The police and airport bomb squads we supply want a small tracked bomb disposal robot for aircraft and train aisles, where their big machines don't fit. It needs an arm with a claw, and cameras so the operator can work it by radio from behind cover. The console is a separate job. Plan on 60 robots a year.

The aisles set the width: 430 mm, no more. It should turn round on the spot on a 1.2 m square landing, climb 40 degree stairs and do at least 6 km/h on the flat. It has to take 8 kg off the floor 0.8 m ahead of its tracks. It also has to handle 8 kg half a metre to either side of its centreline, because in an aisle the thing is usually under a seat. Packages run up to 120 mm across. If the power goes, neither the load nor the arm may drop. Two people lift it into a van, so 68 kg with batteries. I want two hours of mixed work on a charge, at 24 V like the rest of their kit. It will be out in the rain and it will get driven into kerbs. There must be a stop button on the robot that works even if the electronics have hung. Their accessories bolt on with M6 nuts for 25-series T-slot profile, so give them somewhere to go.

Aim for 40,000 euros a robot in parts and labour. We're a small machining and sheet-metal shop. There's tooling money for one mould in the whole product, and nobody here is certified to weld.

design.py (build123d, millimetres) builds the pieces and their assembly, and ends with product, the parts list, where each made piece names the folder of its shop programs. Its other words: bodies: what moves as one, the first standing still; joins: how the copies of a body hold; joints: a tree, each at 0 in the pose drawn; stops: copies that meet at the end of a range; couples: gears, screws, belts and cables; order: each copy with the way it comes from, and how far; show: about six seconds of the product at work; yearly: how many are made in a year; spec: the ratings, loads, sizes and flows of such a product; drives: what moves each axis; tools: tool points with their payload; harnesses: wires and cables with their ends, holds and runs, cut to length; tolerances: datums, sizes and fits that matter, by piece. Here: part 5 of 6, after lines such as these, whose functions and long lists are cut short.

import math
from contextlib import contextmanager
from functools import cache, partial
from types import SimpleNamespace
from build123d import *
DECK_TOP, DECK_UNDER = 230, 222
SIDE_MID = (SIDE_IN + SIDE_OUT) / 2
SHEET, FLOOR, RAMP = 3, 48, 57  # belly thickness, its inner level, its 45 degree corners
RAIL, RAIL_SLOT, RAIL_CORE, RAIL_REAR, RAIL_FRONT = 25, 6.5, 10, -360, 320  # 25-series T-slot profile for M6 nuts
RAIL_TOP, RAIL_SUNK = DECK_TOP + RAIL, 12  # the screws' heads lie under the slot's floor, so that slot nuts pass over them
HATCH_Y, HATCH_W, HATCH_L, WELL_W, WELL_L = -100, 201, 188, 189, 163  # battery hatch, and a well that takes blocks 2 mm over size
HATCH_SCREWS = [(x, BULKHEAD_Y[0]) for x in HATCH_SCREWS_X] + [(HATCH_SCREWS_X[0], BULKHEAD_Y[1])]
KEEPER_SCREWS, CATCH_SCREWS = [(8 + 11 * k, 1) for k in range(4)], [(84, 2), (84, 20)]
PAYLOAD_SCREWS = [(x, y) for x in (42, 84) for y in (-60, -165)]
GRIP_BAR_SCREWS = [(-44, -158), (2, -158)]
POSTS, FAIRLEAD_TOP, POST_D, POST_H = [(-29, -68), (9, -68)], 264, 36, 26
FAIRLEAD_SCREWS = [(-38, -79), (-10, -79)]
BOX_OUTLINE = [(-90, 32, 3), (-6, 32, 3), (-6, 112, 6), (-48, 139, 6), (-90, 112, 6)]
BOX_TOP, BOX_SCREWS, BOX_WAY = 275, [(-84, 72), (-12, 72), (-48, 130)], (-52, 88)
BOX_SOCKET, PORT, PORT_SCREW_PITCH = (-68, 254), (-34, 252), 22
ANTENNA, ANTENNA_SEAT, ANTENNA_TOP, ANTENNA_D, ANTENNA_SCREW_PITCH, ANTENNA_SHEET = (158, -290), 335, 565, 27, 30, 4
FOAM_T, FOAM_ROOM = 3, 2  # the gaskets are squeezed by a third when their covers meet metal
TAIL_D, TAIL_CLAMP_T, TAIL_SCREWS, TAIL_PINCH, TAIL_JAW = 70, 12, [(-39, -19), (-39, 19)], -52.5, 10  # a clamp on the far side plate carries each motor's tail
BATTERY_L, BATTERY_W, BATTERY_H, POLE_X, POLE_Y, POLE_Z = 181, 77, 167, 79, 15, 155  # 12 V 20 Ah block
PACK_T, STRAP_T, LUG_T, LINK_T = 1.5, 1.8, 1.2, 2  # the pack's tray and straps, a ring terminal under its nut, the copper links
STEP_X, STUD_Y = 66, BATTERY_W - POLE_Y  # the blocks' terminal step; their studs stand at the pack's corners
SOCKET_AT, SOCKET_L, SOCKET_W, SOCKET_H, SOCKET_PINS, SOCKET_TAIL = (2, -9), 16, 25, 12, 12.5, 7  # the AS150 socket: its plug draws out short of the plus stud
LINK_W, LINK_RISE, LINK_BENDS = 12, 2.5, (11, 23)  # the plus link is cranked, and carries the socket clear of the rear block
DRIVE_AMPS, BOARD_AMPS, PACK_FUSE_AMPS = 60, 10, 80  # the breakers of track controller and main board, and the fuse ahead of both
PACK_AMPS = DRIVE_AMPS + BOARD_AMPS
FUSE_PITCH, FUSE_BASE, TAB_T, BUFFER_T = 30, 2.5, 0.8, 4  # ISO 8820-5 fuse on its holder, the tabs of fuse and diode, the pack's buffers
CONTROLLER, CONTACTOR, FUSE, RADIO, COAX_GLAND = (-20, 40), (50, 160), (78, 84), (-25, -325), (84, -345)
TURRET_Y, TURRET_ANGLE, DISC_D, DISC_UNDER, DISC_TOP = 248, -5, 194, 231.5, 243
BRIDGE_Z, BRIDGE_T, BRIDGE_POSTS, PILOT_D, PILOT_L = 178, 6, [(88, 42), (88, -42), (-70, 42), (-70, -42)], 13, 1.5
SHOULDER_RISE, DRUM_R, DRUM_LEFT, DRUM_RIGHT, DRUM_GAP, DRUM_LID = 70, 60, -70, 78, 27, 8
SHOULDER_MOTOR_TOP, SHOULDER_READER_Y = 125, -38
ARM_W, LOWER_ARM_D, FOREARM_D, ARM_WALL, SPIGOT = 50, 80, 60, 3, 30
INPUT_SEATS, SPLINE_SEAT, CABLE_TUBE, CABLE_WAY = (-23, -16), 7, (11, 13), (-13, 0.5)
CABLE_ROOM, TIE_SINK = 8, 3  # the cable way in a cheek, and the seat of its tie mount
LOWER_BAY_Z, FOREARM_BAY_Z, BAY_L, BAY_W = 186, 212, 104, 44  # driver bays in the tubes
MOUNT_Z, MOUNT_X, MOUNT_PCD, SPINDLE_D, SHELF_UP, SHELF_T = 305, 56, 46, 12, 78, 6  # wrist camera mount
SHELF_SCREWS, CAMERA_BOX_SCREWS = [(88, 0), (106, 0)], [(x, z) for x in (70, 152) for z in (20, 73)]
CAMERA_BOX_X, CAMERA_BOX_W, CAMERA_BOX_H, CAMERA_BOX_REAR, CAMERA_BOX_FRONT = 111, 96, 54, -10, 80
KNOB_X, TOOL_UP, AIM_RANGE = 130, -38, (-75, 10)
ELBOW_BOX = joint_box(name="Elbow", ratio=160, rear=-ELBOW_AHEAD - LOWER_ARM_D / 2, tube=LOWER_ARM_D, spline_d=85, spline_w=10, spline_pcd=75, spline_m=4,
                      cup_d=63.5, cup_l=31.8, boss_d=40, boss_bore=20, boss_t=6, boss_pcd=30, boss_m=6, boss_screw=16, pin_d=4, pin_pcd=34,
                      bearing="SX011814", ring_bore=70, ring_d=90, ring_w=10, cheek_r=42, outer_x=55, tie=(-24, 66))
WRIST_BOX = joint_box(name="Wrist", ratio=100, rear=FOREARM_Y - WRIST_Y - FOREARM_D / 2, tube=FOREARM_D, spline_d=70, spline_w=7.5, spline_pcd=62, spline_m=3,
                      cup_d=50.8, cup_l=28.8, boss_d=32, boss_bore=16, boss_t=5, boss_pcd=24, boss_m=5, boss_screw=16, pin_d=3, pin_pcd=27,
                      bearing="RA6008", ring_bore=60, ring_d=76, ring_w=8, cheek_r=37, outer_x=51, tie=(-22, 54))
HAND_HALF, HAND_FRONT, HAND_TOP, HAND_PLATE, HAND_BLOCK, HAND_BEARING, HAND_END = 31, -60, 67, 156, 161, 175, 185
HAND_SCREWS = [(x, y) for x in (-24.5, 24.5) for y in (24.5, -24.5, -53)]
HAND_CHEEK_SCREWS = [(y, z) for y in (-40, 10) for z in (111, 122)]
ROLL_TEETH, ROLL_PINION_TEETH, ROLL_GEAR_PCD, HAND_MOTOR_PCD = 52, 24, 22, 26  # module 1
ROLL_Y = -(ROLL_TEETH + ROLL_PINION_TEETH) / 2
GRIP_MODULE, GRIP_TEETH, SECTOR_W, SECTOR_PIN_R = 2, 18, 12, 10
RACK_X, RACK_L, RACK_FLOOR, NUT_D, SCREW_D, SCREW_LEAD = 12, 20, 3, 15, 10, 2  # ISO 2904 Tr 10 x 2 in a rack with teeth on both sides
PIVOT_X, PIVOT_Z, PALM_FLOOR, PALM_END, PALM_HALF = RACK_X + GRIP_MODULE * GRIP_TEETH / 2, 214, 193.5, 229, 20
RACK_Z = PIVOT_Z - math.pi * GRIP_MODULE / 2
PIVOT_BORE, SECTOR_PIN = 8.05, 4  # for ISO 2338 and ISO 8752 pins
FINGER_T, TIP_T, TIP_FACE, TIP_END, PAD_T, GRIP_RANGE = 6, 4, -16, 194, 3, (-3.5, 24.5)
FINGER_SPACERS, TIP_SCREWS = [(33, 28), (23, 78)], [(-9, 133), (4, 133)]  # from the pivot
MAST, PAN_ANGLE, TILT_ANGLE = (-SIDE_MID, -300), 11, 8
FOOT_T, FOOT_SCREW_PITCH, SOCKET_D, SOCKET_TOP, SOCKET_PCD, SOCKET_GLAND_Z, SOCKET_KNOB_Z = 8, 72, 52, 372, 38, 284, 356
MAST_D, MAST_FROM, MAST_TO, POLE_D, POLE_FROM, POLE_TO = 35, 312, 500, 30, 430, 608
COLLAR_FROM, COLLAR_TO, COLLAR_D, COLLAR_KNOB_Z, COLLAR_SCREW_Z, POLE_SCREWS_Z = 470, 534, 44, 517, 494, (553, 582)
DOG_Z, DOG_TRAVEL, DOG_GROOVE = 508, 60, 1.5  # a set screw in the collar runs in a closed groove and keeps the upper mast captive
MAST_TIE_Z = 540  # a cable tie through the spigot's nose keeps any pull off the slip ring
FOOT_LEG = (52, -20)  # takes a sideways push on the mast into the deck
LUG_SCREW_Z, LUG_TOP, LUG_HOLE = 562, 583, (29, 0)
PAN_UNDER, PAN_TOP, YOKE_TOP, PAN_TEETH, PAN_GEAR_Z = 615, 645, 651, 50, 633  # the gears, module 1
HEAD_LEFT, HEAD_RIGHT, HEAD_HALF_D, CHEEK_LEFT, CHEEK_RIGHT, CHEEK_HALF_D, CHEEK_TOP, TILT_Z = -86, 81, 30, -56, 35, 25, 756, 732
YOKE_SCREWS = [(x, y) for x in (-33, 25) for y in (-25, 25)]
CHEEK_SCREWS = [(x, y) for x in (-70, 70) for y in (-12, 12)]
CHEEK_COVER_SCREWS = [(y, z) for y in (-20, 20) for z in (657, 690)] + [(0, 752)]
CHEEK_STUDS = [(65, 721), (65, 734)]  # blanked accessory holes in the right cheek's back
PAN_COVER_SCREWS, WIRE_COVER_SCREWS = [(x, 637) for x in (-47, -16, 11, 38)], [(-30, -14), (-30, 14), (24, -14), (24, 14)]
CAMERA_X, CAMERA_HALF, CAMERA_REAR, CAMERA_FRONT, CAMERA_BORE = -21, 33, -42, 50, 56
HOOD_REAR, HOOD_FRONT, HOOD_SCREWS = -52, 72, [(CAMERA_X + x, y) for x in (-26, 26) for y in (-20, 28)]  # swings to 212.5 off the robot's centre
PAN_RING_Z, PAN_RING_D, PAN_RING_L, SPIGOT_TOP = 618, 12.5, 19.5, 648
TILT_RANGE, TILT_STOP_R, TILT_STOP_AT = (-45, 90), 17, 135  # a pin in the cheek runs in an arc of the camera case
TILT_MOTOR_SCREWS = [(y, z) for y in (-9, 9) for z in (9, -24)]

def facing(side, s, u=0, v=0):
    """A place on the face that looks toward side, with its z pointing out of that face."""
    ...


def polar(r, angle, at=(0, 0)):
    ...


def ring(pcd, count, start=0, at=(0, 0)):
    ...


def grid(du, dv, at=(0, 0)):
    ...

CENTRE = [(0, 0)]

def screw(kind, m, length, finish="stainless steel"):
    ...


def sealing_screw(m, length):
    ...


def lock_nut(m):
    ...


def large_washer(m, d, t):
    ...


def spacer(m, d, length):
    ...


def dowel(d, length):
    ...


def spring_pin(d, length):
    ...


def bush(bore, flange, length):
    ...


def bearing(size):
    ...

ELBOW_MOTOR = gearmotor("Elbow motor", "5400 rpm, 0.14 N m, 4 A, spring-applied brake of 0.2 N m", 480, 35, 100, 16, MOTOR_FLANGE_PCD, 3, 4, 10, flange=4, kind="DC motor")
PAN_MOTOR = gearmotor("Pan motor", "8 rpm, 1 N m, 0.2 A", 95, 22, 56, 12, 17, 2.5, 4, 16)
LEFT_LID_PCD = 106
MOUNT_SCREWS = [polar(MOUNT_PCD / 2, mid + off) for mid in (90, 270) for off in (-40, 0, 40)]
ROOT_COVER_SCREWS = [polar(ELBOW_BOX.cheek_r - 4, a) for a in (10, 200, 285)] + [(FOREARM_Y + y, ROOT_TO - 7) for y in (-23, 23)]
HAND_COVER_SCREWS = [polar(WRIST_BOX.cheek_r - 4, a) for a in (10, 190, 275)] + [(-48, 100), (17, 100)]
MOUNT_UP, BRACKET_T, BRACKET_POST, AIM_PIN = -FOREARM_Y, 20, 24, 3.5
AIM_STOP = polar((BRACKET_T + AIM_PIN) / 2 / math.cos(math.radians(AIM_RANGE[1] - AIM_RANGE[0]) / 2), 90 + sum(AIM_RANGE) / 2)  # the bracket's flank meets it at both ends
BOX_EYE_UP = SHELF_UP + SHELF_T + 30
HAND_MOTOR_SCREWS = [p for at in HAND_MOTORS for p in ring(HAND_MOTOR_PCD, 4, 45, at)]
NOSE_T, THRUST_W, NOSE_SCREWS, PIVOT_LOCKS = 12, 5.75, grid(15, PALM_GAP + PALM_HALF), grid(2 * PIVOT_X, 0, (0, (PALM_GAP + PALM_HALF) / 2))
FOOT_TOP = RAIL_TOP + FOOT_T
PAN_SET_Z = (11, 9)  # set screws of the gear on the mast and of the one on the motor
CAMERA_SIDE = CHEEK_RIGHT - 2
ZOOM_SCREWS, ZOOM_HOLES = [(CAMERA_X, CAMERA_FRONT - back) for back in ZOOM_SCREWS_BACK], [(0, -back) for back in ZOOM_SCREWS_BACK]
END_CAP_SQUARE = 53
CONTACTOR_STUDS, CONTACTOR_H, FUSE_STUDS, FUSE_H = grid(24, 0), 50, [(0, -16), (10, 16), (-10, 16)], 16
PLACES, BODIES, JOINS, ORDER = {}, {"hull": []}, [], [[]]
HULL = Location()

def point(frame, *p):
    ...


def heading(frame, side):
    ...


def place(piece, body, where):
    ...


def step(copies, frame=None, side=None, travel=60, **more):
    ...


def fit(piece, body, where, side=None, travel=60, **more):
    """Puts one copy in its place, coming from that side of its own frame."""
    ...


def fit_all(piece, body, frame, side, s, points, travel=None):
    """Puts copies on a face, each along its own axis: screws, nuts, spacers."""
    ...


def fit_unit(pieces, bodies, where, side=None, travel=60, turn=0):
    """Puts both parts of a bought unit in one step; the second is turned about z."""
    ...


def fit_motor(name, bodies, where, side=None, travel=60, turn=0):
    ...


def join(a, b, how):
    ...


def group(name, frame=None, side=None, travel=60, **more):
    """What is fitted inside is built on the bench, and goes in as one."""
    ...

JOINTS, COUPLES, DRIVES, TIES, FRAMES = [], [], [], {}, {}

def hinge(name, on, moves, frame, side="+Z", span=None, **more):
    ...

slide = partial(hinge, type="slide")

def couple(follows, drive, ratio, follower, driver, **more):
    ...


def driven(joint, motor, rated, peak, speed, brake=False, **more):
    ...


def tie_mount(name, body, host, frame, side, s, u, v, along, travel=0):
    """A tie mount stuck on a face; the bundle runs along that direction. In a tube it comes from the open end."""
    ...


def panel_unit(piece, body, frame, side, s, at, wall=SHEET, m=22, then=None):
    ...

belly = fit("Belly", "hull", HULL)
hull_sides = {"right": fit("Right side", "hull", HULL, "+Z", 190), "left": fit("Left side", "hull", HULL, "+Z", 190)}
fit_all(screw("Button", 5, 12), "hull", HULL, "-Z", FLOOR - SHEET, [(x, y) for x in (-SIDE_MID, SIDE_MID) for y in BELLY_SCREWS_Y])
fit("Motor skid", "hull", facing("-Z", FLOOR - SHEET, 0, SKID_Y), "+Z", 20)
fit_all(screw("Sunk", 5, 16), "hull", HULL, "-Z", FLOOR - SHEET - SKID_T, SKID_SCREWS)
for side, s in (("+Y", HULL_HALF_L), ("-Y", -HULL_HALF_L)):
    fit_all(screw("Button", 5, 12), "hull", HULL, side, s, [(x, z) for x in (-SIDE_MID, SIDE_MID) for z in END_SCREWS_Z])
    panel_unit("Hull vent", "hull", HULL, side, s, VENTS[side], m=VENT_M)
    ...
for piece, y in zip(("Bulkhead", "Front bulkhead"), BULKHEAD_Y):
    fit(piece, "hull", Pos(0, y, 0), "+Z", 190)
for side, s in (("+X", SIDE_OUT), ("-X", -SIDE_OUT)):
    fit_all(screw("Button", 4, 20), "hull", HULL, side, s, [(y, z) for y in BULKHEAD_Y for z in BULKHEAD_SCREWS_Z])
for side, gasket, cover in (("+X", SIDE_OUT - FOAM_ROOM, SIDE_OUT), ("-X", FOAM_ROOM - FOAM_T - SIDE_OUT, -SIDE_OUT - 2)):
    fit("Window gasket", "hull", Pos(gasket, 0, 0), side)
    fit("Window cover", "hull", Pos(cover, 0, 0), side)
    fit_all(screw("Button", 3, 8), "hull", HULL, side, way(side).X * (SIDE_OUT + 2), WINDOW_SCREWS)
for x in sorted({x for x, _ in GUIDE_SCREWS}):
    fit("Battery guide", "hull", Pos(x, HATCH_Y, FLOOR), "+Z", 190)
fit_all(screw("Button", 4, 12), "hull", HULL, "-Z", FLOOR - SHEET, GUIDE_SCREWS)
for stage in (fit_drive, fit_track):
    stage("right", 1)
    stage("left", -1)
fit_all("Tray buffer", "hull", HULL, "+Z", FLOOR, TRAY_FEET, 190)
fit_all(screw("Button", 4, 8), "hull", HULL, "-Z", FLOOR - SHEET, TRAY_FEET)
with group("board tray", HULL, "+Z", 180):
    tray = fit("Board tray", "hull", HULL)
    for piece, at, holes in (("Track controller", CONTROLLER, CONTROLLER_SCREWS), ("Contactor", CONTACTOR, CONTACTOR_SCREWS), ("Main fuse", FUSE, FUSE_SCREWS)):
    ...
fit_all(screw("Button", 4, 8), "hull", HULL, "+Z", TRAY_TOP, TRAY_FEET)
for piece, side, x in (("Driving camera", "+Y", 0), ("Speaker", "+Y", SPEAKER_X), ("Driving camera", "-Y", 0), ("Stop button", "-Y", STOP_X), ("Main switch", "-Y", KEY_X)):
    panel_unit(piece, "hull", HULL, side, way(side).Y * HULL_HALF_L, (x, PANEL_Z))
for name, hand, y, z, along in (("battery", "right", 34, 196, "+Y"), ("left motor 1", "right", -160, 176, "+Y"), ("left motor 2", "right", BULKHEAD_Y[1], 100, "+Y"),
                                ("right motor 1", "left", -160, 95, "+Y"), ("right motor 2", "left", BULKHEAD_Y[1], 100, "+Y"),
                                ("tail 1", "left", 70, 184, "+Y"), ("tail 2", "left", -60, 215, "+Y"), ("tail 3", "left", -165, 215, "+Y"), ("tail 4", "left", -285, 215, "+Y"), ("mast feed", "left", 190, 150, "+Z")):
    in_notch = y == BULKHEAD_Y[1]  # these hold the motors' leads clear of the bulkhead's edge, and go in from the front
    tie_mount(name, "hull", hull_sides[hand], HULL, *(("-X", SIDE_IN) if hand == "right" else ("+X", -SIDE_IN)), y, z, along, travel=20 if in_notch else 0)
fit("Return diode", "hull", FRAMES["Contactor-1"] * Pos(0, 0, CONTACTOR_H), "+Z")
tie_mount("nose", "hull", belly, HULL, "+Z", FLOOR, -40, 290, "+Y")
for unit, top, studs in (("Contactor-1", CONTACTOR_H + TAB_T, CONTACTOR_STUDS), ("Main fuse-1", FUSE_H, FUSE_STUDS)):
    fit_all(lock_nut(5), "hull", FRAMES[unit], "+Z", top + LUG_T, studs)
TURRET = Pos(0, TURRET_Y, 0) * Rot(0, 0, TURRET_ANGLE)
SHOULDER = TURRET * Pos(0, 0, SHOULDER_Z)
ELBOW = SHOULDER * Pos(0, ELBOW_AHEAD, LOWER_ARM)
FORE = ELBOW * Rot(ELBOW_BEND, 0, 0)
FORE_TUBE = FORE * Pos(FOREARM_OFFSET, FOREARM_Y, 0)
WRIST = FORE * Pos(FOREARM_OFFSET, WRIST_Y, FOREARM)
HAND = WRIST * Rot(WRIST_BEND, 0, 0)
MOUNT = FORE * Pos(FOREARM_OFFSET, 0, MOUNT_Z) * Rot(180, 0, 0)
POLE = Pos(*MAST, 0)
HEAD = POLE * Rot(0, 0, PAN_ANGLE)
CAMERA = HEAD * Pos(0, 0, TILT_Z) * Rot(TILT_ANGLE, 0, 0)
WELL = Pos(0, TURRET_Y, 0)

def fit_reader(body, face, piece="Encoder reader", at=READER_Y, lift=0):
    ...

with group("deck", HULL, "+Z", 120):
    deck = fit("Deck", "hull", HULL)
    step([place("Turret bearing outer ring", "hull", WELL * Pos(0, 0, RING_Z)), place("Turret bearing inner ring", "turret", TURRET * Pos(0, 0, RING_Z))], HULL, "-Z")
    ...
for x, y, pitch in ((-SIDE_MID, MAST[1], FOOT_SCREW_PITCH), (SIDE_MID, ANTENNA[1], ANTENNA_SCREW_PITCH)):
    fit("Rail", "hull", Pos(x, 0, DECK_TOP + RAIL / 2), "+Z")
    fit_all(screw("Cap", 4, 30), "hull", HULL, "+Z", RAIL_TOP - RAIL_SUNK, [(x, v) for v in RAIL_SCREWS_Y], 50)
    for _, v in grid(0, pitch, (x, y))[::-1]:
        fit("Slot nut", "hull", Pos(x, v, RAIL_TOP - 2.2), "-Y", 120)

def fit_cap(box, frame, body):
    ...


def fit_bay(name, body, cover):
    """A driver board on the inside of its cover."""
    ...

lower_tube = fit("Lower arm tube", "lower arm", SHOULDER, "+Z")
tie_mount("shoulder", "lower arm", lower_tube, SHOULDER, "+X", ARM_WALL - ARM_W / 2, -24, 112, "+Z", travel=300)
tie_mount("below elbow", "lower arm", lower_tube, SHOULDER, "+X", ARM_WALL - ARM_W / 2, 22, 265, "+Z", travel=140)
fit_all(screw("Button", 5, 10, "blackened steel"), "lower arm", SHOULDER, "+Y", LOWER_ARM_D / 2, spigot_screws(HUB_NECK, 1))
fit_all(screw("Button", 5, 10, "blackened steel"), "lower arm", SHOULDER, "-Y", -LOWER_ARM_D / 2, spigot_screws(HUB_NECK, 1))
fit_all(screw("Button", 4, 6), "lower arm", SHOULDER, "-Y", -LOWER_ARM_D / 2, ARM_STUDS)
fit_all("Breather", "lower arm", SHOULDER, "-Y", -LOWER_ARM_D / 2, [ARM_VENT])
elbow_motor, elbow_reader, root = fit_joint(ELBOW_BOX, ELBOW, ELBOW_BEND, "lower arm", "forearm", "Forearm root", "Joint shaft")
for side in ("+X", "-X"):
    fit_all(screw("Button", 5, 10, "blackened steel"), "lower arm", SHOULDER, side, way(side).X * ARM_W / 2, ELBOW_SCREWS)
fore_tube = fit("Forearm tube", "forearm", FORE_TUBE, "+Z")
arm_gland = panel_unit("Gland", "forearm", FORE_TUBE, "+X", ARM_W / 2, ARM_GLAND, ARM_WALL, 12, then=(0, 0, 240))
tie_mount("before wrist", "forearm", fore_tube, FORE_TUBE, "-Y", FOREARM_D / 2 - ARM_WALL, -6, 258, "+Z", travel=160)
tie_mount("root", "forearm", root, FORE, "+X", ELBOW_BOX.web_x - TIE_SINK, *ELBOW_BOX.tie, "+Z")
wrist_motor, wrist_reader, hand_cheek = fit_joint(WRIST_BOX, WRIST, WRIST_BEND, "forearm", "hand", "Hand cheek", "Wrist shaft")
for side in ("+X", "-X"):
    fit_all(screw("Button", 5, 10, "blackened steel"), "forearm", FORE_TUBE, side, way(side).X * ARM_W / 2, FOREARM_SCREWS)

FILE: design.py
# ---- Hand and claw
with group("hand", HAND, "+Z", 80):
    with group("claw motors"):
        fit("Claw motor plate", "hand", HAND)
        grip_motor = fit_motor("Claw motor", ("hand", "grip screw"), HAND * Pos(0, 0, HAND_PLATE), "-Z")
        roll_motor = fit_motor("Claw motor", ("hand", "roll pinion"), HAND * Pos(0, ROLL_Y, HAND_PLATE), "-Z", turn=180 / ROLL_PINION_TEETH)
        fit_all(screw("Sunk", 3, 10), "hand", HAND, "+Z", HAND_BLOCK, HAND_MOTOR_SCREWS)
    roll_pinion = fit("Roll pinion", "roll pinion", HAND * Pos(0, ROLL_Y, HAND_PLATE + 2.5) * Rot(0, 0, 180 / ROLL_PINION_TEETH), "+Z")
    with group("spindle", HAND, "+Z"):
        block = fit("Roll bearing block", "hand", HAND)
        inner, outer = fit_unit(bearing("RB3010"), ("palm", "hand"), HAND * Pos(0, 0, HAND_BEARING), "+Z")
        fit("Bearing retainer", "hand", HAND, "+Z")
        palm = fit("Palm", "palm", HAND, "+Z")
        join(inner, palm, "press")
        join(outer, block, "press")
        roll_gear = fit("Roll gear", "palm", HAND, "-Z")
        fit_all(screw("Cap", 3, 12), "palm", HAND, "-Z", HAND_BLOCK + 4.5, ring(ROLL_GEAR_PCD, 6))
    fit("Roll housing", "hand", HAND, "-Z", 95)
    fit_all(screw("Button", 4, 40), "hand", HAND, "+Z", HAND_END + SHEET, HAND_SCREWS)
    join(fit(bush(12, 20, 17), "palm", HAND * Pos(0, 0, PALM_FLOOR), "+Z"), palm, "press")
    on_screw = HAND * Pos(0, 0, RACK_Z)
    with group("grip screw", HAND, "+Z", 80):
        rack = fit("Grip rack", "grip rack", on_screw)
        grip_nut = fit("Grip nut", "grip rack", on_screw, "+Z")
        join(grip_nut, rack, "press")
        fit_all(screw("Set", 4, 4), "grip rack", on_screw, "+Y", NUT_D / 2 + 4, CENTRE)
        grip_screw = fit("Grip screw", "grip screw", on_screw, "-Z", 42, lead=SCREW_LEAD, at=point(on_screw, 0, 0, 0))
    step([place("Thrust washer", "grip screw", HAND * Pos(0, 0, PALM_END)), place("Thrust cage", "palm", HAND * Pos(0, 0, PALM_END + 2.75))], HAND, "+Z")
    with group("nose", HAND, "+Z"):
        nose = fit("Palm nose", "palm", HAND * Pos(0, 0, PALM_END))
        join(fit("Plain bush 6", "palm", HAND * Pos(0, 0, PALM_END + NOSE_T - 6), "+Z"), nose, "press")
    fit_all(screw("Button", 4, 20), "palm", HAND, "+Z", PALM_END + NOSE_T, NOSE_SCREWS)
    finger_gears = {}
    for hand, sense in (("right", 1), ("left", -1)):
        body, pivot, half = f"{hand} finger", HAND * Rot(0, 0, 90 - 90 * sense) * facing("-Y", 0, PIVOT_X, PIVOT_Z), SECTOR_W / 2
        with group(body, pivot, "+X"):
            plates = [fit("Finger plate", body, pivot * Pos(0, 0, -half - FINGER_T))]
            finger_gears[hand] = fit("Finger gear", body, pivot, "+Z")
            fit_all(spacer(4, 10, SECTOR_W), body, pivot, "+Z", -half, FINGER_SPACERS)
            carrier = fit("Pad carrier", body, pivot, "+Z")
            join(fit("Finger pad", body, pivot, "-X"), carrier, "glue")
            plates.append(fit("Finger plate", body, pivot * Pos(0, 0, half), "+Z"))
            for pin in fit_all(spring_pin(SECTOR_PIN, 24), body, pivot, "+Z", -half - FINGER_T, ring(2 * SECTOR_PIN_R, 2), 30):
                join(pin, finger_gears[hand], "press")
            fit("Fingertip", body, pivot * Pos(0, 0, half + FINGER_T), "+Z")
            fit("Fingertip", body, pivot * Pos(0, 0, -half - FINGER_T - TIP_T), "-Z")
            near, far = ("-Z", "+Z") if sense > 0 else ("+Z", "-Z")
            for holes, grip, length in ((FINGER_SPACERS, half + FINGER_T, 30), (TIP_SCREWS, half + FINGER_T + TIP_T, 40)):
                fit_all(screw("Button", 4, length), body, pivot, near, -sense * grip, holes)
                fit_all(lock_nut(4), body, pivot, far, sense * grip, holes)
        fit(dowel(8, 2 * PALM_HALF), "palm", pivot * Pos(0, 0, -PALM_HALF), "+Z")
        FRAMES[body] = pivot
    fit_all(screw("Set", 4, 8), "palm", HAND, "+Z", PIVOT_Z + 12, PIVOT_LOCKS)
fit_all(screw("Cap", 5, 16), "hand", HAND, "+X", HAND_HALF + 7, HAND_CHEEK_SCREWS)
tie_mount("cheek", "hand", hand_cheek, HAND, "+X", WRIST_BOX.web_x - TIE_SINK, *WRIST_BOX.tie, "+Z")
hinge("roll", "hand", "palm", HAND * Pos(0, 0, HAND_END))
hinge("roll motor", "hand", "roll pinion", HAND * Pos(0, ROLL_Y, HAND_PLATE))
couple("roll motor", "roll", -ROLL_TEETH / ROLL_PINION_TEETH, roll_pinion, roll_gear)
driven("roll", roll_motor, 9.4, 18, 68, brake=True)
hinge("grip", "palm", "right finger", FRAMES["right finger"], "-Z", GRIP_RANGE)
slide("grip rack", "palm", "grip rack", on_screw)
hinge("grip screw", "palm", "grip screw", HAND * Pos(0, 0, PALM_FLOOR))
hinge("left finger", "palm", "left finger", FRAMES["left finger"], "-Z", GRIP_RANGE)
RACK_TRAVEL = math.radians(PIVOT_X - RACK_X)  # mm for a degree of the fingers
couple("grip rack", "grip", RACK_TRAVEL, rack, finger_gears["right"])
couple("left finger", "grip rack", 1 / RACK_TRAVEL, finger_gears["left"], rack)
couple("grip screw", "grip rack", -360 / SCREW_LEAD, grip_screw, grip_nut)
# The grip motor follows the roll count for count, by the two motors' encoders, so the claw turns without end and without a slip ring. It is homed by closing the pads.
driven("grip", grip_motor, 35, 50, 4.2, brake=True, **{"with": "roll"})  # for each finger, 180 N at its tip: the screw asks 4.0 N m at a friction of 0.15

# ---- Wrist camera, and the covers of the arm
boss, aimed = MOUNT * facing("+X", ARM_W / 2, MOUNT_UP, 0), "wrist camera"
mount_boss = fit("Mount boss", "forearm", boss, "+Z")
fit_all(screw("Cap", 3, 8), "forearm", boss, "+Z", 5, MOUNT_SCREWS)
join(*fit_all(spring_pin(AIM_PIN, 16), "forearm", boss, "+Z", MOUNT_X - ARM_W / 2 - 11, [AIM_STOP]), mount_boss, "press")
bracket = fit("Camera bracket", aimed, MOUNT, "+X", 90)
fit_all(large_washer(6, 18, 1.6), "forearm", MOUNT, "+X", KNOB_X, [(MOUNT_UP, 0)])
fit_all("Brass knob", "forearm", MOUNT, "+X", KNOB_X + 1.6, [(MOUNT_UP, 0)])
fit_all("Brass knob", aimed, MOUNT, "+X", KNOB_X, [(TOOL_UP, 0)])
fit("Camera shelf", aimed, MOUNT, "+Y")
fit_all(screw("Sunk", 4, 12), aimed, MOUNT, "+Y", SHELF_UP + SHELF_T, SHELF_SCREWS)
with group("wrist camera", MOUNT, "+Y"):
    fit("Wrist camera box", aimed, MOUNT)
    wrist_camera = panel_unit("Driving camera", aimed, MOUNT, "-Z", -CAMERA_BOX_FRONT, (CAMERA_BOX_X, BOX_EYE_UP))
    camera_gland = fit("Gland", aimed, MOUNT * facing("+Z", -CAMERA_BOX_REAR, CAMERA_BOX_X, BOX_EYE_UP), "+Z")
fit_all(screw("Button", 4, 12), aimed, MOUNT, "-Y", SHELF_UP, [(x, -z) for x, z in CAMERA_BOX_SCREWS])
hinge("camera aim", "forearm", aimed, boss, "+Z", AIM_RANGE, holds_by=[bracket, mount_boss])  # set by hand; at -70 it looks at the hanging claw's tips
fit_bay("lower arm bay", "lower arm", SHOULDER * facing("+X", ARM_W / 2, 0, LOWER_BAY_Z) * Rot(0, 0, 90))
fit_bay("forearm bay", "forearm", FORE_TUBE * facing("-X", -ARM_W / 2, 0, FOREARM_BAY_Z) * Rot(0, 0, -90))
for piece, box, body, frame, holes in (("Root cover", ELBOW_BOX, "forearm", FORE, ROOT_COVER_SCREWS), ("Hand cheek cover", WRIST_BOX, "hand", HAND, HAND_COVER_SCREWS)):
    fit(piece, body, frame, "+X", 10)
    fit_all(screw("Button", 3, 8), body, frame, "+X", box.outer_x + 2, holes)
fit_cap(ELBOW_BOX, ELBOW, "lower arm")
fit_cap(WRIST_BOX, WRIST, "forearm")
lid = SHOULDER * facing("-X", DRUM_LEFT + DRUM_LID)
with group("left lid", path=[heading(lid, (0, 0, 25)), [0, 0, 140]]):
    fit("Left drum lid", "turret", lid)
    shoulder_reader = fit_reader("turret", lid * facing("-Z", 0.5), "Shoulder reader", SHOULDER_READER_Y, 13)
fit_all(screw("Cap", 4, 12), "turret", lid, "+Z", DRUM_LID - 4.5, ring(LEFT_LID_PCD, 6))

# ---- Antenna and mast
fit("Antenna bracket", "hull", Pos(0, ANTENNA[1], 0), "+Z")
fit_all(screw("Button", 6, 10), "hull", HULL, "+Z", RAIL_TOP + ANTENNA_SHEET, grid(0, ANTENNA_SCREW_PITCH, (SIDE_MID, ANTENNA[1])))
panel_unit("Antenna", "hull", HULL, "+Z", ANTENNA_SEAT, ANTENNA, ANTENNA_SHEET, 16)
fit_all(spacer(6, 16, RAIL), "hull", POLE, "+Z", DECK_TOP, [FOOT_LEG])
with group("mast foot", HULL, "+Z"):  # for stowing, the mast comes off here
    fit("Mast foot", "hull", POLE)
    fit("Mast base", "hull", POLE, "+Z")
    fit_all(screw("Sunk", 5, 16), "hull", POLE, "-Z", RAIL_TOP, ring(SOCKET_PCD, 4, 45))
fit_all(screw("Cap", 6, 14), "hull", POLE, "+Z", FOOT_TOP, grid(0, FOOT_SCREW_PITCH))
fit_all(screw("Cap", 6, 40), "hull", POLE, "+Z", FOOT_TOP, [FOOT_LEG])
mast_gland = fit("Gland", "hull", POLE * facing("+X", SOCKET_D / 2, 0, SOCKET_GLAND_Z), "+Z")
fit("Lower mast", "hull", POLE * Pos(0, 0, MAST_FROM), "+Z", 70)
fit("Wing screw", "hull", POLE * facing("-X", -MAST_D / 2 - 16, 0, SOCKET_KNOB_Z) * Rot(0, 0, 90), "+Z", 20)
fit("Brass knob", "hull", POLE * facing("+X", MAST_D / 2 + 12, 0, SOCKET_KNOB_Z), "+Z", 20)
collar = fit("Mast collar", "hull", POLE, "+Z")

for side in ("-X", "-Y"):
    fit_all(screw("Cap", 4, 6), "hull", POLE, side, -MAST_D / 2 - 6, [(0, COLLAR_SCREW_Z)])
pole = fit("Upper mast", "upper mast", POLE, "+Z", 110)
dog, = fit_all(screw("Set", 4, 8), "hull", POLE, "+Y", POLE_D / 2 - DOG_GROOVE + 8.1, [(0, DOG_Z)])
mast_lock = fit("Wing screw", "hull", POLE * facing("-X", -POLE_D / 2 - 16, 0, COLLAR_KNOB_Z), "+Z", 20)
with group("pan spigot", HULL, "+Z", 80):
    spigot = fit("Pan spigot", "upper mast", POLE)
    pan_ring = fit_unit(("Pan slip ring", "Pan slip ring rotor"), ("upper mast", "head"), POLE * Pos(0, 0, PAN_RING_Z), "+Z")
    join(pan_ring[0], spigot, "glue")
fit_all(screw("Button", 5, 8), "upper mast", POLE, "-Y", -POLE_D / 2, [(0, z) for z in POLE_SCREWS_Z])
lug = fit("Mast lug", "upper mast", POLE, "+X")
fit_all(screw("Cap", 5, 20), "upper mast", POLE, "+X", 27, [(0, LUG_SCREW_Z)])
fit_all(screw("Button", 6, 8), "upper mast", POLE, "+Z", LUG_TOP, [LUG_HOLE])
slide("mast height", "hull", "upper mast", POLE * Pos(0, 0, COLLAR_KNOB_Z), span=(0, DOG_TRAVEL), holds_by=[mast_lock, pole])  # set by hand
STOPS = [{"joint": "mast height", "at": 0, "between": [lug, collar]}, {"joint": "mast height", "at": DOG_TRAVEL, "between": [pole, dog]}]
pan_rings = [fit_unit(bearing("6804"), ("upper mast", "head"), POLE * Pos(0, 0, PAN_UNDER + z), "+Z") for z in (0, 7)]
pan_case = fit("Pan case", "head", HEAD, "+Z")
for inner, outer in pan_rings:
    join(inner, spigot, "press")
    join(outer, pan_case, "press")
on_mast = HEAD * Pos(0, 0, PAN_GEAR_Z)
pan_gear = fit("Pan gear", "upper mast", on_mast, "+Z")
fit_all(screw("Set", 3, 4), "upper mast", on_mast, "+X", 14, [(0, PAN_SET_Z[0])])
fit("Grease cover", "head", HEAD, "-Y")
fit_all(screw("Button", 4, 6), "head", HEAD, "-Y", -HEAD_HALF_D - 2, PAN_COVER_SCREWS)
with group("yoke", HULL, "+Z"):
    yoke = fit("Yoke plate", "head", HEAD)
    rotor_sleeve = fit("Rotor sleeve", "head", HEAD, "+Z")
    join(rotor_sleeve, yoke, "glue")
    join(pan_ring[1], rotor_sleeve, "glue")
    tie_mount("yoke", "head", yoke, HEAD, "+Z", YOKE_TOP, 23, 0, "+X")
    seat, on_shaft = HEAD * facing("-Z", YOKE_TOP, PAN_TEETH, 0), HEAD * Pos(PAN_TEETH, 0, PAN_GEAR_Z) * Rot(0, 0, 180 / PAN_TEETH)
    pan_motor = fit_motor("Pan motor", ("head", "pan pinion"), seat, "-Z", turn=-180 / PAN_TEETH)
    fit_all(screw("Cap", 2.5, 6), "head", seat, "+Z", 3, ring(PAN_MOTOR["pcd"], 4, 45))
    with group("cheeks", HULL, "+Z", 70):
        case = fit("Zoom camera case", "camera", CAMERA)
        trunnion = fit("Tilt trunnion", "camera", CAMERA * facing("+X", CAMERA_SIDE), "+Z")
        join(trunnion, case, "press")
        inner, outer = fit_unit(bearing("6802"), ("camera", "head"), CAMERA * facing("+X", CHEEK_RIGHT), "+Z")
        join(inner, trunnion, "press")
        with group("right cheek", HEAD, "+X"):
            cheek = fit("Right cheek", "head", HEAD)
            join(fit(spring_pin(4, 10), "head", HEAD * facing("-X", CHEEK_RIGHT + 5, *polar(TILT_STOP_R, TILT_STOP_AT, (0, TILT_Z))), "+Z"), cheek, "press")
        join(outer, cheek, "press")
        with group("left cheek", HEAD, "-X"):
            fit("Left cheek", "head", HEAD)
            tilt_motor = [place("Tilt motor", "head", HEAD * Pos(CHEEK_LEFT - 3, 0, TILT_Z)), place("Tilt motor shaft", "camera", CAMERA * facing("+X", CHEEK_LEFT - 3))]
            step(tilt_motor, HEAD, "-X")
            fit_all(screw("Sunk", 3, 8), "head", HEAD, "+X", CHEEK_LEFT, [(y, TILT_Z + z) for y, z in TILT_MOTOR_SCREWS])
        fit_all(screw("Set", 4, 8), "camera", CAMERA, "+Z", 10.5, [(CAMERA_X - CAMERA_HALF + 6, 0)], 35)
    fit_all(screw("Sunk", 4, 12), "head", HEAD, "-Z", PAN_TOP, CHEEK_SCREWS)
    pan_pinion = fit("Pan pinion", "pan pinion", on_shaft, "-Z")
    fit_all(screw("Set", 3, 4), "pan pinion", on_shaft, "+Y", PAN_MOTOR["shaft"] / 2 + 3.95, [(0, PAN_SET_Z[1])])
fit_all(screw("Button", 4, 12), "head", HEAD, "+Z", YOKE_TOP, YOKE_SCREWS)
eye, back = CAMERA * facing("+Y", CAMERA_FRONT, CAMERA_X), CAMERA * facing("-Y", CAMERA_REAR, CAMERA_X)
fit("Zoom camera", "camera", eye, "+Z")
fit_all(screw("Sunk", 3, 10), "camera", CAMERA, "+Z", CAMERA_HALF, ZOOM_SCREWS)
with group("bezel", eye, "+Z"):
    join(fit("Camera bezel", "camera", eye), fit("Camera window", "camera", eye, "-Z"), "glue")
fit("Camera rear cap", "camera", back, "+Z")
for end in (eye, back):
    fit_all(screw("Cap", 3, 8), "camera", end, "+Z", 3, grid(END_CAP_SQUARE, END_CAP_SQUARE))
fit("Camera hood", "camera", CAMERA, "+Z")
fit_all(screw("Sunk", 3, 8), "camera", CAMERA, "+Z", CAMERA_HALF + SHEET, HOOD_SCREWS)
step([place("Wire cover", "head", HEAD)], path=[[0, 0, 12], heading(HEAD, (0, 80, 0))])
fit_all(screw("Cap", 3, 12), "head", HEAD, "+Z", YOKE_TOP + 7, WIRE_COVER_SCREWS)
for side, x, head in (("-X", HEAD_LEFT - 2, HEAD_LEFT - 2), ("+X", HEAD_RIGHT, HEAD_RIGHT + 2)):
    fit("Cheek cover", "head", HEAD * Pos(x, 0, 0), side)
    fit_all(screw("Button", 3, 8), "head", HEAD, side, head, CHEEK_COVER_SCREWS)
fit_all(screw("Button", 4, 6), "head", HEAD, "-Y", -CHEEK_HALF_D, CHEEK_STUDS)
hinge("pan", "upper mast", "head", POLE * Pos(0, 0, PAN_UNDER + 7))
hinge("pan motor", "head", "pan pinion", HEAD * Pos(PAN_TEETH, 0, YOKE_TOP))
couple("pan motor", "pan", 1, pan_pinion, pan_gear)
driven("pan", pan_motor, 0.95, 2, 45)
hinge("tilt", "head", "camera", CAMERA, "+X", [end - TILT_ANGLE for end in TILT_RANGE])
driven("tilt", tilt_motor, 1.5, 2.5, 30, brake=True)
PLUG = facing("-Y", BOX_OUTLINE[0][1] - 3, *BOX_SOCKET)
fit("Mast plug", "hull", PLUG, "+Z", 12)

# ---- Battery pack and hatch
PACK = Pos(0, HATCH_Y, FLOOR + STRAP_T)
with group("battery pack", HULL, "+Z", 190):
    pack_tray = fit("Battery tray", "hull", PACK)
    for turn in (180, 0):
        where = PACK * Rot(0, 0, turn) * Pos(0, BATTERY_W / 2, PACK_T)
        battery = fit("Battery", "hull", where, "+Z", 180)
        join(fit("Battery pad", "hull", where * Pos(0, 0, BATTERY_H), "+Z"), battery, "glue")
        join(fit("Battery buffer", "hull", where, "+Y"), battery, "glue")
    for x in (-50, 50):
        join(fit("Battery strap", "hull", PACK * Pos(x, 0, 0), in_place="tied"), pack_tray, "tie")
    series, output = (PACK * Pos(x, 0, PACK_T + POLE_Z) for x in (-POLE_X, POLE_X))
    holder, outlet = series * Pos(0, -STUD_Y, 0), output * Pos(*SOCKET_AT, LINK_RISE + LINK_T)  # each sits on one block: only slack leads pass between the two
    fit("Pack fuse holder", "hull", holder, "+Z")
    fit("Pack fuse", "hull", holder * Pos(0, FUSE_PITCH / 2, FUSE_BASE), "+Z")
    with group("pack socket", HULL, "+Z"):
        pack_socket = fit("Pack socket", "hull", outlet)
        plus_link = fit("Plus link", "hull", output, "-Z")
        join(plus_link, pack_socket, "solder")
    join(plus_link, battery, "glue")
    for where, y, under in ((holder, 0, FUSE_BASE + TAB_T), (holder, FUSE_PITCH, FUSE_BASE + TAB_T + LUG_T), (series, STUD_Y, LUG_T), (output, -STUD_Y, LUG_T), (output, STUD_Y, LINK_T)):
        nut, boot = (fit(piece, "hull", where * Pos(0, y, under), "+Z", 20) for piece in (lock_nut(5), "Terminal boot"))
        join(boot, nut, "press")
fit("Hatch gasket", "hull", Pos(0, 0, DECK_TOP - SHEET - FOAM_ROOM), "+Z")
with group("hatch", HULL, "+Z", 20):
    hatch = fit("Battery hatch", "hull", HULL)
    for piece in ("Payload plate", "Hatch grip", "Fairlead base"):
        fit(piece, "hull", HULL, "+Z")
    fit_all(sealing_screw(4, 8), "hull", HULL, "-Z", DECK_TOP - SHEET, PAYLOAD_SCREWS + GRIP_BAR_SCREWS + FAIRLEAD_SCREWS)
    fit_all("Fairlead post", "hull", HULL, "+Z", FAIRLEAD_TOP, POSTS)
    fit_all(large_washer(6, 18, 1.6), "hull", HULL, "+Z", FAIRLEAD_TOP + POST_H - 5, POSTS)
    fit_all(screw("Button", 6, 30), "hull", HULL, "+Z", FAIRLEAD_TOP + POST_H - 3.4, POSTS)
fit_all(sealing_screw(4, 16), "hull", HULL, "+Z", DECK_TOP, HATCH_SCREWS)
for piece, holes in (("Hatch keeper", KEEPER_SCREWS), ("Corner keeper", CATCH_SCREWS)):
    fit(piece, "hull", HULL, "+Z")
    fit_all(screw("Button", 4, 10), "hull", HULL, "+Z", DECK_TOP + SHEET, holes)


# ================================================================ Wiring
# BAT, 24 V from two 12 V 20 Ah blocks with an 80 A fuse between them, on AWG6 through an AS150 plug (90 A) to two self-resetting breakers.
#   The robot has no charging inlet: the pack is lifted out and charged in the open, through its AS150. The hull's vents clear what it gives off at rest.
# 60 A breaker, AWG8, contactor, track controller, which draws 48 A (up to 57 A on stairs, 85 A for two seconds); two motors of 24 A, each with encoder.
#   A diode across the contactor returns what the motors generate to the battery, whether it is open or shut.
# 10 A breaker, main board. The key switch feeds LOGIC (3 A fuse), and that, through the stop button, STOP.
# STOP, 1.1 A, is the only supply of the contactor, the arm relay, the arm's solid-state switch, the track controller's enable input and both track brakes (0.45 A each):
#   the button drops them all without the processor, which reads STOP, and which drops them itself when the link is lost.
#   The processor also closes the track brakes when the track controller falls silent on CAN or reports a supply over 3 V off the main board's own:
#   the 60 A breaker has then opened. Only the operator can open them again.
# +24M, 8 A behind a 10 A 58 V fuse, the solid-state switch and the arm relay in series. The relay shuts dead, then the switch ramps the bus up at 7 A;
#   before each start the processor proves each of the two open, by the voltage behind it. Without +24M the arm's brakes close.
#   Along the bus: driver 1 (turret 2 A with brake and encoder; pan and tilt 0.2 A, tripped at 1 A), slip ring,
#   driver 2 (shoulder 5 A, elbow 4 A), driver 3 (wrist 2.2 A, roll and grip 1.5 A), each with brake and encoder.
#   The drivers measure each motor's current, limit its torque by it, and slow the axes so that the bus carries 8 A at most.
# +12V, 2 A from the main board: radio, speaker, four cameras and the drivers' logic.
# The main board works out the centre of gravity from the joints' encoders and its tilt sensor, always counting the rated 8 kg in the claw, and stops
#   reach and slew 10 degrees short of tipping over the wheels' edge: on level ground, 650 mm over the side near the floor and 550 with the load raised;
#   over the nose, full reach leaves 18 degrees.
HARNESSES = []
BUS = [("+24M", "AWG18 silicone red", 8), ("+12V", "AWG26 silicone orange", 0.4), ("CANH", "AWG26 silicone yellow", 0.05), ("CANL", "AWG26 silicone green", 0.05),
       ("GND", "AWG18 silicone black", 8), ("VIDEO", "AWG26 silicone white", 0.02), ("VIDEO_RTN", "AWG26 silicone blue", 0.02)]
COLOURS = {"+12V": "orange", "+3V3": "red", "+5V": "red", "GND": "black", "CANH": "yellow", "CANL": "green"}
MAIN, HULL_BOARD, ARM_BOARD, FORE_BOARD = "Main board-1", "Driver board-1", "Driver board-2", "Driver board-3"


def harness(name, after, ends, runs, wires, holds=None):
    HARNESSES.append({"name": name, "after": after, "ends": ends, "holds": holds or {}, "runs": runs, "wires": wires})


def header(board, ref, threaded=False):
    """A plug on a board; where the wires are threaded through a joint, its housing goes on afterwards."""
    return {"board": board, "ref": ref, "keyed": "by the length of its lead and a coloured sleeve", **({"fitted_in_place": True} if threaded else {})}


def bus_header(board, ref, threaded=False):
    return {**header(board, ref, threaded), "amps": 8.5}  # Micro-Fit contacts for AWG18


def end(copy, at, out, by="lead", row=None, frame=None, **more):
    frame = frame or FRAMES[copy]
    return {"on": copy, "by": by, "at": point(frame, *at), "out": heading(frame, out), **({"row": heading(frame, row)} if row else {}), **more}


def tied(name, bundle=5):
    copy, where = TIES[name]
    return {"tie": copy, "at": point(where, 0, 0, 4.2 + bundle / 2), "along": heading(where, "+X")}


def taped(copy, frame, at, along):
    return {"by": "tape", "on": copy, "at": point(frame, *at), "along": heading(frame, along)}


def in_gland(copy):
    where = PLACES["Gland"][int(copy.rpartition("-")[2]) - 1]
    return {"by": copy, "at": point(where, 0, 0, 12), "along": heading(where, "+Z")}


def via(frame, *points):
    return [point(frame, *p) for p in points]


def signals(a, b, *nets, first=(1, 1)):
    return [[net, f"{a}.{first[0] + k}", f"{b}.{first[1] + k}", "AWG26 silicone " + COLOURS.get(net, ("white", "blue", "violet", "grey", "brown")[k % 5]), 0.6 if net in ("+12V", "GND") else 0.2]
            for k, net in enumerate(nets)]


def motor_pair(a, b, channel, gauge, amps, first=(1, 1)):
    return [[f"M{channel}{pole}", f"{a}.{first[0] + k}", f"{b}.{first[1] + k}", f"AWG{gauge} silicone {colour}", amps] for k, (pole, colour) in enumerate((("A", "red"), ("B", "blue")))]


def braked_motor(a, b, channel, gauge, amps):
    return motor_pair(a, b, channel, gauge, amps) + signals(a, b, "+24B", f"BRAKE{channel}", first=(3, 3))


def twisted(*way_points):
    return {"via": list(way_points), "cover": "twisted"}


def bus(a, b):
    return [[net, f"{a}.{k}", f"{b}.{k}", wire, amps] for k, (net, wire, amps) in enumerate(BUS, 1)]


def heavy(net, a, b, colour, gauge, amps):
    return [net, a, b, f"AWG{gauge} silicone {colour}", amps]


def stud(copy, at, z, out, **more):
    return end(copy, (*at, z), out, "ring M5", "+Z", **more)


def terminal(x, y, by="screw", **more):
    return end("Track controller-1", (x, y, 26), "+Z", by, "+X", **more)


# ---- In the hull, laid before the deck goes on
OPEN_HULL = TIES["nose"][0]
harness("Battery", OPEN_HULL,
        {"pack": end(pack_socket, (0, SOCKET_L, SOCKET_H / 2), "+Y", "AS150", "+X", outlet, after="@battery pack"), "fuse": stud("Main fuse-1", FUSE_STUDS[0], FUSE_H, "-Y"), "controller": terminal(42, 2)},
        [["pack", 110, *via(output, (15, STUD_Y, 7)), "tie"], ["tie", 185, [92, 66, 165], [80, 25, 115], [78, 30, 88], "fuse"], ["tie", 185, [80, 72, 186], [30, 48, 145], "controller"]],
        [heavy("BAT", "pack.1", "fuse.1", "red", 6, PACK_AMPS), heavy("GND", "pack.2", "controller.1", "black", 6, PACK_AMPS)], {"tie": tied("battery", 13)})
harness("Pack series lead", "@pack socket",
        {"fuse": stud("Pack fuse holder-1", (0, FUSE_PITCH), FUSE_BASE + TAB_T, "+Y", frame=holder), "block": stud("Battery-2", (0, STUD_Y), 0, "-Y", frame=series)},
        [["fuse", 76, *via(series, (-6, 15, 11)), "block"]], [heavy("MID", "fuse.1", "block.1", "red", 6, PACK_AMPS)])
harness("Pack minus lead", "@pack socket",
        {"block": stud("Battery-1", (0, -STUD_Y), 0, "+Y", frame=output), "socket": end(pack_socket, (SOCKET_PINS / 2, -SOCKET_TAIL, SOCKET_TAIL / 2), "-Y", "solder", "+X", outlet)},
        [["block", 36.5, "socket"]], [heavy("GND", "block.1", "socket.1", "black", 6, PACK_AMPS)])
harness("Contactor feed", OPEN_HULL, {"fuse": stud("Main fuse-1", FUSE_STUDS[1], FUSE_H, "+Y"), "contactor": stud("Contactor-1", CONTACTOR_STUDS[1], CONTACTOR_H + TAB_T, "+X")},
        [["fuse", 90, [96, 140, 86], [98, 158, 104], "contactor"]], [heavy("BAT", "fuse.1", "contactor.1", "red", 8, DRIVE_AMPS)])
harness("Controller feed", OPEN_HULL, {"contactor": stud("Contactor-1", CONTACTOR_STUDS[0], CONTACTOR_H + TAB_T, "-Y"), "controller": terminal(42, 24)},
        [["contactor", 115, [30, 100, 124], [23, 70, 118], "controller"]], [heavy("DRIVE", "contactor.1", "controller.1", "red", 8, DRIVE_AMPS)])
harness("Board feed", OPEN_HULL, {"fuse": stud("Main fuse-1", FUSE_STUDS[2], FUSE_H, "-X"), "controller": terminal(28, 24), "main": header(MAIN, "J1")},
        [["fuse", 85, [35, 106, 96], [12, 112, 112], "main"], ["controller", 85, [6, 72, 114], [3, 102, 116], "main"]],
        [["BAT", "fuse.1", "main.1", "AWG16 silicone red", 9], ["GND", "controller.1", "main.2", "AWG16 silicone black", 9]])
harness("Contactor coil", OPEN_HULL, {"main": header(MAIN, "J3"), "coil": end("Contactor-1", (-21, 0, 36), "-X", row="+Y")}, [["main", 45, [8, 156, 98], "coil"]], signals("main", "coil", "STOP", "COILS"))
harness("Track CAN", OPEN_HULL, {"main": header(MAIN, "J5"), "controller": terminal(5, 24, "JST PH 4")},
        [twisted("main", 70, [-12, 82, 110], "controller")], signals("main", "controller", "CANH", "CANL", "GND", "RUN"))
for hand, motor, brake, sense, cut in (("Right", "Track motor-1", "J11", -1, (39, 148, 100, 115, 190)), ("Left", "Track motor-2", "J12", 1, (44, 173, 145, 160, 230))):
    x, ties = 26 * sense - 8, [f"{hand.lower()} motor {k}" for k in (1, 2)]
    harness(f"{hand} track motor", OPEN_HULL, {"motor": end(motor, (TAIL_D / 2, 0, -162), "+X", row="+Y", pitch=3), "power": terminal(x, -24, pitch=8), "feedback": terminal(x, -6, "JST XH 4"), "brake": header(MAIN, brake)},
            [["motor", cut[0], ties[0], cut[1], ties[1]],
             [ties[1], cut[2], [94 * sense, 4, 104], [x + 40 * sense - 20, 12, 122], "power"], [ties[1], cut[3], [94 * sense, 4, 106], [x + 30 * sense - 20, 26, 132], "feedback"],
             [ties[1], cut[4], [94 * sense, 4, 108], [62 * sense - 14, 30, 140], [24 * sense - 30, 82, 134], "brake"]],
            motor_pair("power", "motor", hand[0], 10, 28) + signals("feedback", "motor", "+5V", "GND", "A", "B", first=(1, 5))
            + [["STOP", "brake.1", "motor.3", "AWG24 silicone yellow", 0.45], ["BRAKES", "brake.2", "motor.4", "AWG24 silicone brown", 0.45]], {tie: tied(tie, 10) for tie in ties})
harness("Tail", OPEN_HULL,
        {"loop": header(MAIN, "J2"), "link": header(MAIN, "J6"), "video": header(MAIN, "J8"), "key": end("Main switch-1", (0, 0, -36), "-Z", "screw", "+X", pitch=8),
         "stop": end("Stop button-1", (0, 0, -36), "-Z", "screw", "+X", pitch=8), "camera": end("Driving camera-2", (0, 0, -26), "-Z", "JST PH 3", "+X"),
         "radio": end("Radio-1", (-20, 15, -24), "-Z", "JST PH 7", "+X", Pos(*RADIO, DECK_UNDER))},
        [["loop", 128, [-94, 104, 167], "tail 1"], ["link", 128, [-86, 96, 162], "tail 1"], ["video", 137, [-78, 98, 162], "tail 1"],
         {"via": ["tail 1", 142, [-101, -10, 204], "tail 2", 110, "tail 3", 125, "tail 4"], "cover": "braid"},
         ["tail 4", 155, [-88, -310, 196], [-62, -300, 150], [-44, -304, 165], "radio"], ["tail 4", 115, [-88, -312, 194], [-58, -312, 168], "stop"],
         ["tail 4", 160, [-88, -312, 194], [-50, -322, 182], [-6, -322, 168], "camera"], ["tail 4", 215, [-88, -312, 194], [-30, -296, 180], [40, -308, 166], "key"]],
        [[net, f"loop.{k}", to, f"AWG22 silicone {colour}", 2.2] for k, (net, to, colour) in enumerate((("FUSED", "key.1", "red"), ("LOGIC", "key.2", "brown"), ("LOGIC", "stop.1", "brown"), ("STOP", "stop.2", "yellow")), 1)]
        + signals("link", "radio", "+12V", "GND", "VIDEO_OUT", "TX", "RX", "SPEAKER", "MIC") + signals("video", "camera", "+12V", "GND", "VIDEO_REAR"),
        {f"tail {k}": tied(f"tail {k}", 7) for k in (1, 2, 3, 4)})
harness("Nose", OPEN_HULL,
        {"video": header(MAIN, "J7"), "audio": header(MAIN, "J9"), "camera": end("Driving camera-1", (0, 0, -26), "-Z", "JST PH 3", "+X"), "speaker": end("Speaker-1", (0, 0, -18), "-Z", "JST PH 4", "+X")},
        [["video", 170, [-22, 182, 104], [-31, 235, 92], "tie"], ["audio", 160, [-28, 182, 102], [-33, 235, 90], "tie"], ["tie", 155, [-22, 325, 90], [-2, 322, 148], "camera"], ["tie", 155, [-50, 325, 90], [-62, 328, 148], "speaker"]],
        signals("video", "camera", "+12V", "GND", "VIDEO_FRONT") + signals("audio", "speaker", "+12V", "GND", "SPEAKER", "MIC"), {"tie": tied("nose", 4)})
harness("Hull bus", OPEN_HULL, {"main": bus_header(MAIN, "J4"), "driver": bus_header(HULL_BOARD, "J1")}, [twisted("main", 80, [-83, 183, 116], "driver")], bus("main", "driver"))
harness("Slip ring feed", OPEN_HULL, {"driver": bus_header(HULL_BOARD, "J2"), "ring": end("Slip ring-1", (0, 0, BRIDGE_Z - 34), "-Z", row="+X", frame=WELL)},
        [twisted("driver", 160, [8, 205, 118], [30, 228, 104], [14, 252, 98], "ring")], bus("driver", "ring"))
harness("Turret motor", OPEN_HULL, {"driver": header(HULL_BOARD, "J5"), "motor": end(turret_motor[0], (-25.5, 0, -96), "-X", row="+Y")},
        [["driver", 145, [-16, 232, 106], [-6, 268, 84], [28, 262, 80], "motor"]], braked_motor("driver", "motor", 3, 22, 2))
harness("Turret encoder", OPEN_HULL, {"driver": header(HULL_BOARD, "J6"), "reader": end(turret_reader, (8, 0, 3.5), "+X", "JST GH 3", "+Y")},
        [{"via": ["driver", 195, [-62, 196, 108], [-58, 250, 104], [-48, 250, 150], [-48, TURRET_Y, 180], "reader"], "cover": "sleeve"}], signals("driver", "reader", "+3V3", "GND", "ENC1"))
ZOOM_NETS = ("+12V", "GND", "VIDEO_ZOOM", "ZOOM")
harness("Mast feed", OPEN_HULL, {"pan": header(HULL_BOARD, "J3"), "tilt": header(HULL_BOARD, "J4"), "zoom": header(MAIN, "J10"), "socket": end("Mast socket-1", (0, 0, -11), "-Z", row="+X", pitch=1.4)},
        [["pan", 95, [-78, 214, 120], [-100, 194, 128], "tie"], ["tilt", 115, [-56, 212, 122], [-98, 192, 126], "tie"], ["zoom", 105, [-70, 168, 118], [-98, 186, 128], "tie"],
         {"via": ["tie", 246, [-98, 178, 180], [-70, 135, 170], [*BOX_WAY, 200], [-56, 80, 244], "socket"], "cover": "braid"}],
        motor_pair("pan", "socket", 1, 26, 0.2) + motor_pair("tilt", "socket", 2, 26, 0.2, (1, 3)) + signals("zoom", "socket", *ZOOM_NETS, first=(1, 5)), {"tie": tied("mast feed", 4)})
harness("Antenna lead", "Gland-1", {"radio": end("Radio-1", (44, 0, -16), "+X", "SMA", frame=Pos(*RADIO, DECK_UNDER)), "antenna": end("Antenna-1", (0, 0, -10), "-Z", "SMA", exit=[0, -1, 0], fitted_in_place=True, after="Panel nut M16-2")},
        [["radio", 100, [55, -330, 192], [80, -343, 198], "gland", 170, [90, -348, 285], [140, -345, 312], "antenna"]], [], {"gland": in_gland("Gland-1")})
HARNESSES[-1]["cables"] = [{"kind": "coax RG316 double screened", "d": 3.6, "from": "radio", "to": "antenna", "amps": 0.2}]

# ---- Up the mast. The slack for its height lies coiled in the tubes: 35 mm are left at the top stop.
MAST_COIL = [(*polar(10, 90 * k), 310 + 15 * k) for k in range(1, 14)]

harness("Mast", "@pan spigot",
        {"plug": end("Mast socket-1", (0, 0, 34), "+Z", "M12 8", frame=PLUG, drawn="Mast plug-1", after="Mast plug-1", fitted_in_place=True), "ring": end(pan_ring[0], (0, 0, PAN_RING_Z), "-Z", row="+X", frame=POLE, pitch=1.1)},
        [{"via": ["plug", 365, [-76, -60, 244], [-78, -150, 236], [-50, -225, 242], [-30, -275, 272], "gland"], "cover": "sleeve"},
         twisted("gland", 372, *via(POLE, (8, 0, 300), *MAST_COIL), "relief", 82, "ring")],
        motor_pair("plug", "ring", 1, 26, 0.2) + motor_pair("plug", "ring", 2, 26, 0.2, (3, 3)) + signals("plug", "ring", *ZOOM_NETS, first=(5, 5)),
        {"gland": in_gland(mast_gland), "relief": {"tie": spigot, "at": point(POLE, -3.4, 0, MAST_TIE_Z), "along": [0, 0, 1], "after": pan_ring[0]}})
harness("Head", "Zoom camera-1",
        {"ring": end(pan_ring[1], (0, 0, PAN_RING_Z + PAN_RING_L + 4), "+Z", row="+Y", frame=HEAD, pitch=0.8), "pan": end(pan_motor[0], (PAN_TEETH + 4, -3, YOKE_TOP + PAN_MOTOR["length"]), "+Z", "solder", "+X", HEAD),
         "tilt": end(tilt_motor[0], (CHEEK_LEFT - 15.5, 0, TILT_Z - 60), "-Z", "solder", "+Y", HEAD), "zoom": end("Zoom camera-1", (0, 0, -44), "-Z", "JST GH 4", "+Y", eye, fitted_in_place=True)},
        [["ring", 34, "yoke"],
         ["yoke", 105, *via(HEAD, (41, -12, 660), (46, -14, 700), (52, -11, 718)), "pan"], ["yoke", 115, *via(HEAD, (0, -6, 656), (-30, 0, 655), (-64, 0, 656)), "tilt"],
         ["yoke", 200, *via(HEAD, (41, 12, 660), (50, 14, 700), (58, 8, 724), (44, 0, TILT_Z)), *via(CAMERA, (4, 0, 0), (-12, -14, 0)), "zoom"]],
        motor_pair("ring", "pan", 1, 26, 0.2) + motor_pair("ring", "tilt", 2, 26, 0.2, (3, 1)) + signals("ring", "zoom", *ZOOM_NETS, first=(5, 1)),
        {"yoke": tied("yoke", 3.8)})


# ---- Along the arm
def into_cap(frame):
    return via(frame, (*CABLE_WAY, -82), (*CABLE_WAY, -56))


def in_way(box, frame):
    return taped(f"{box.name} housing-1", frame, (-20, CABLE_WAY[1] + 3.5, -36), (-0.6, 0, 0.8))


def through_shaft(box, frame):
    return via(frame, (-34, 2, -25), (-43.5, 0, -12), (-35, 0, -1), (0, 0, 0), (box.cup_x - 4, 0, 0))


harness("Shoulder", TIES["below elbow"][0],
        {"ring": end("Slip ring rotor-1", (0, 0, BRIDGE_Z + 20), "+Z", row="+Y", frame=TURRET, pitch=1.5), "bus": bus_header(ARM_BOARD, "J1", True), "encoder": header(ARM_BOARD, "J6", True),
         "reader": end(shoulder_reader, (-2, 11, 3.5), "+Y", "JST GH 3", "+X")},
        [twisted("ring", 100, *via(TURRET, (-2, 0, 228), (-18, 0, 238.5), (-40, -2, 239)), "drum"), ["reader", 65, *via(SHOULDER, (-50, -22, -28)), "drum"],
         twisted("drum", 195, *via(SHOULDER, (-52, 2, -22), (-42, 0, -2), (-26, -4, 10), (-21, -14, 28), (-12, -22, 48), (-13, -23, 90)), "tie"),
         twisted("tie", 75, *via(SHOULDER, (-17, -18, 140)), "bus"), ["tie", 85, *via(SHOULDER, (-14, -28, 156)), "encoder"]],
        bus("ring", "bus") + signals("encoder", "reader", "+3V3", "GND", "ENC1"), {"drum": taped("Left drum-1", SHOULDER, (-48, -6, -55), "+Z"), "tie": tied("shoulder")})
harness("Shoulder motor", TIES["below elbow"][0], {"driver": header(ARM_BOARD, "J3"), "motor": end(shoulder_motor[0], (-4, 24, SHOULDER_MOTOR_TOP), "+Z", row="+X", frame=SHOULDER)},
        [["motor", 110, *via(SHOULDER, (-10, 31, 160), (-16, 28, 182)), "driver"]], braked_motor("driver", "motor", 1, 20, 5))
harness("Elbow motor", "@elbow", {"driver": header(ARM_BOARD, "J5"), "motor": end(elbow_motor[0], (-6, -11, -ELBOW_MOTOR["length"]), "-Z", row="+X")},
        [["motor", 135, *via(SHOULDER, (-14, -28, 205), (-17, -6, 186)), "driver"]], braked_motor("driver", "motor", 3, 20, 4))
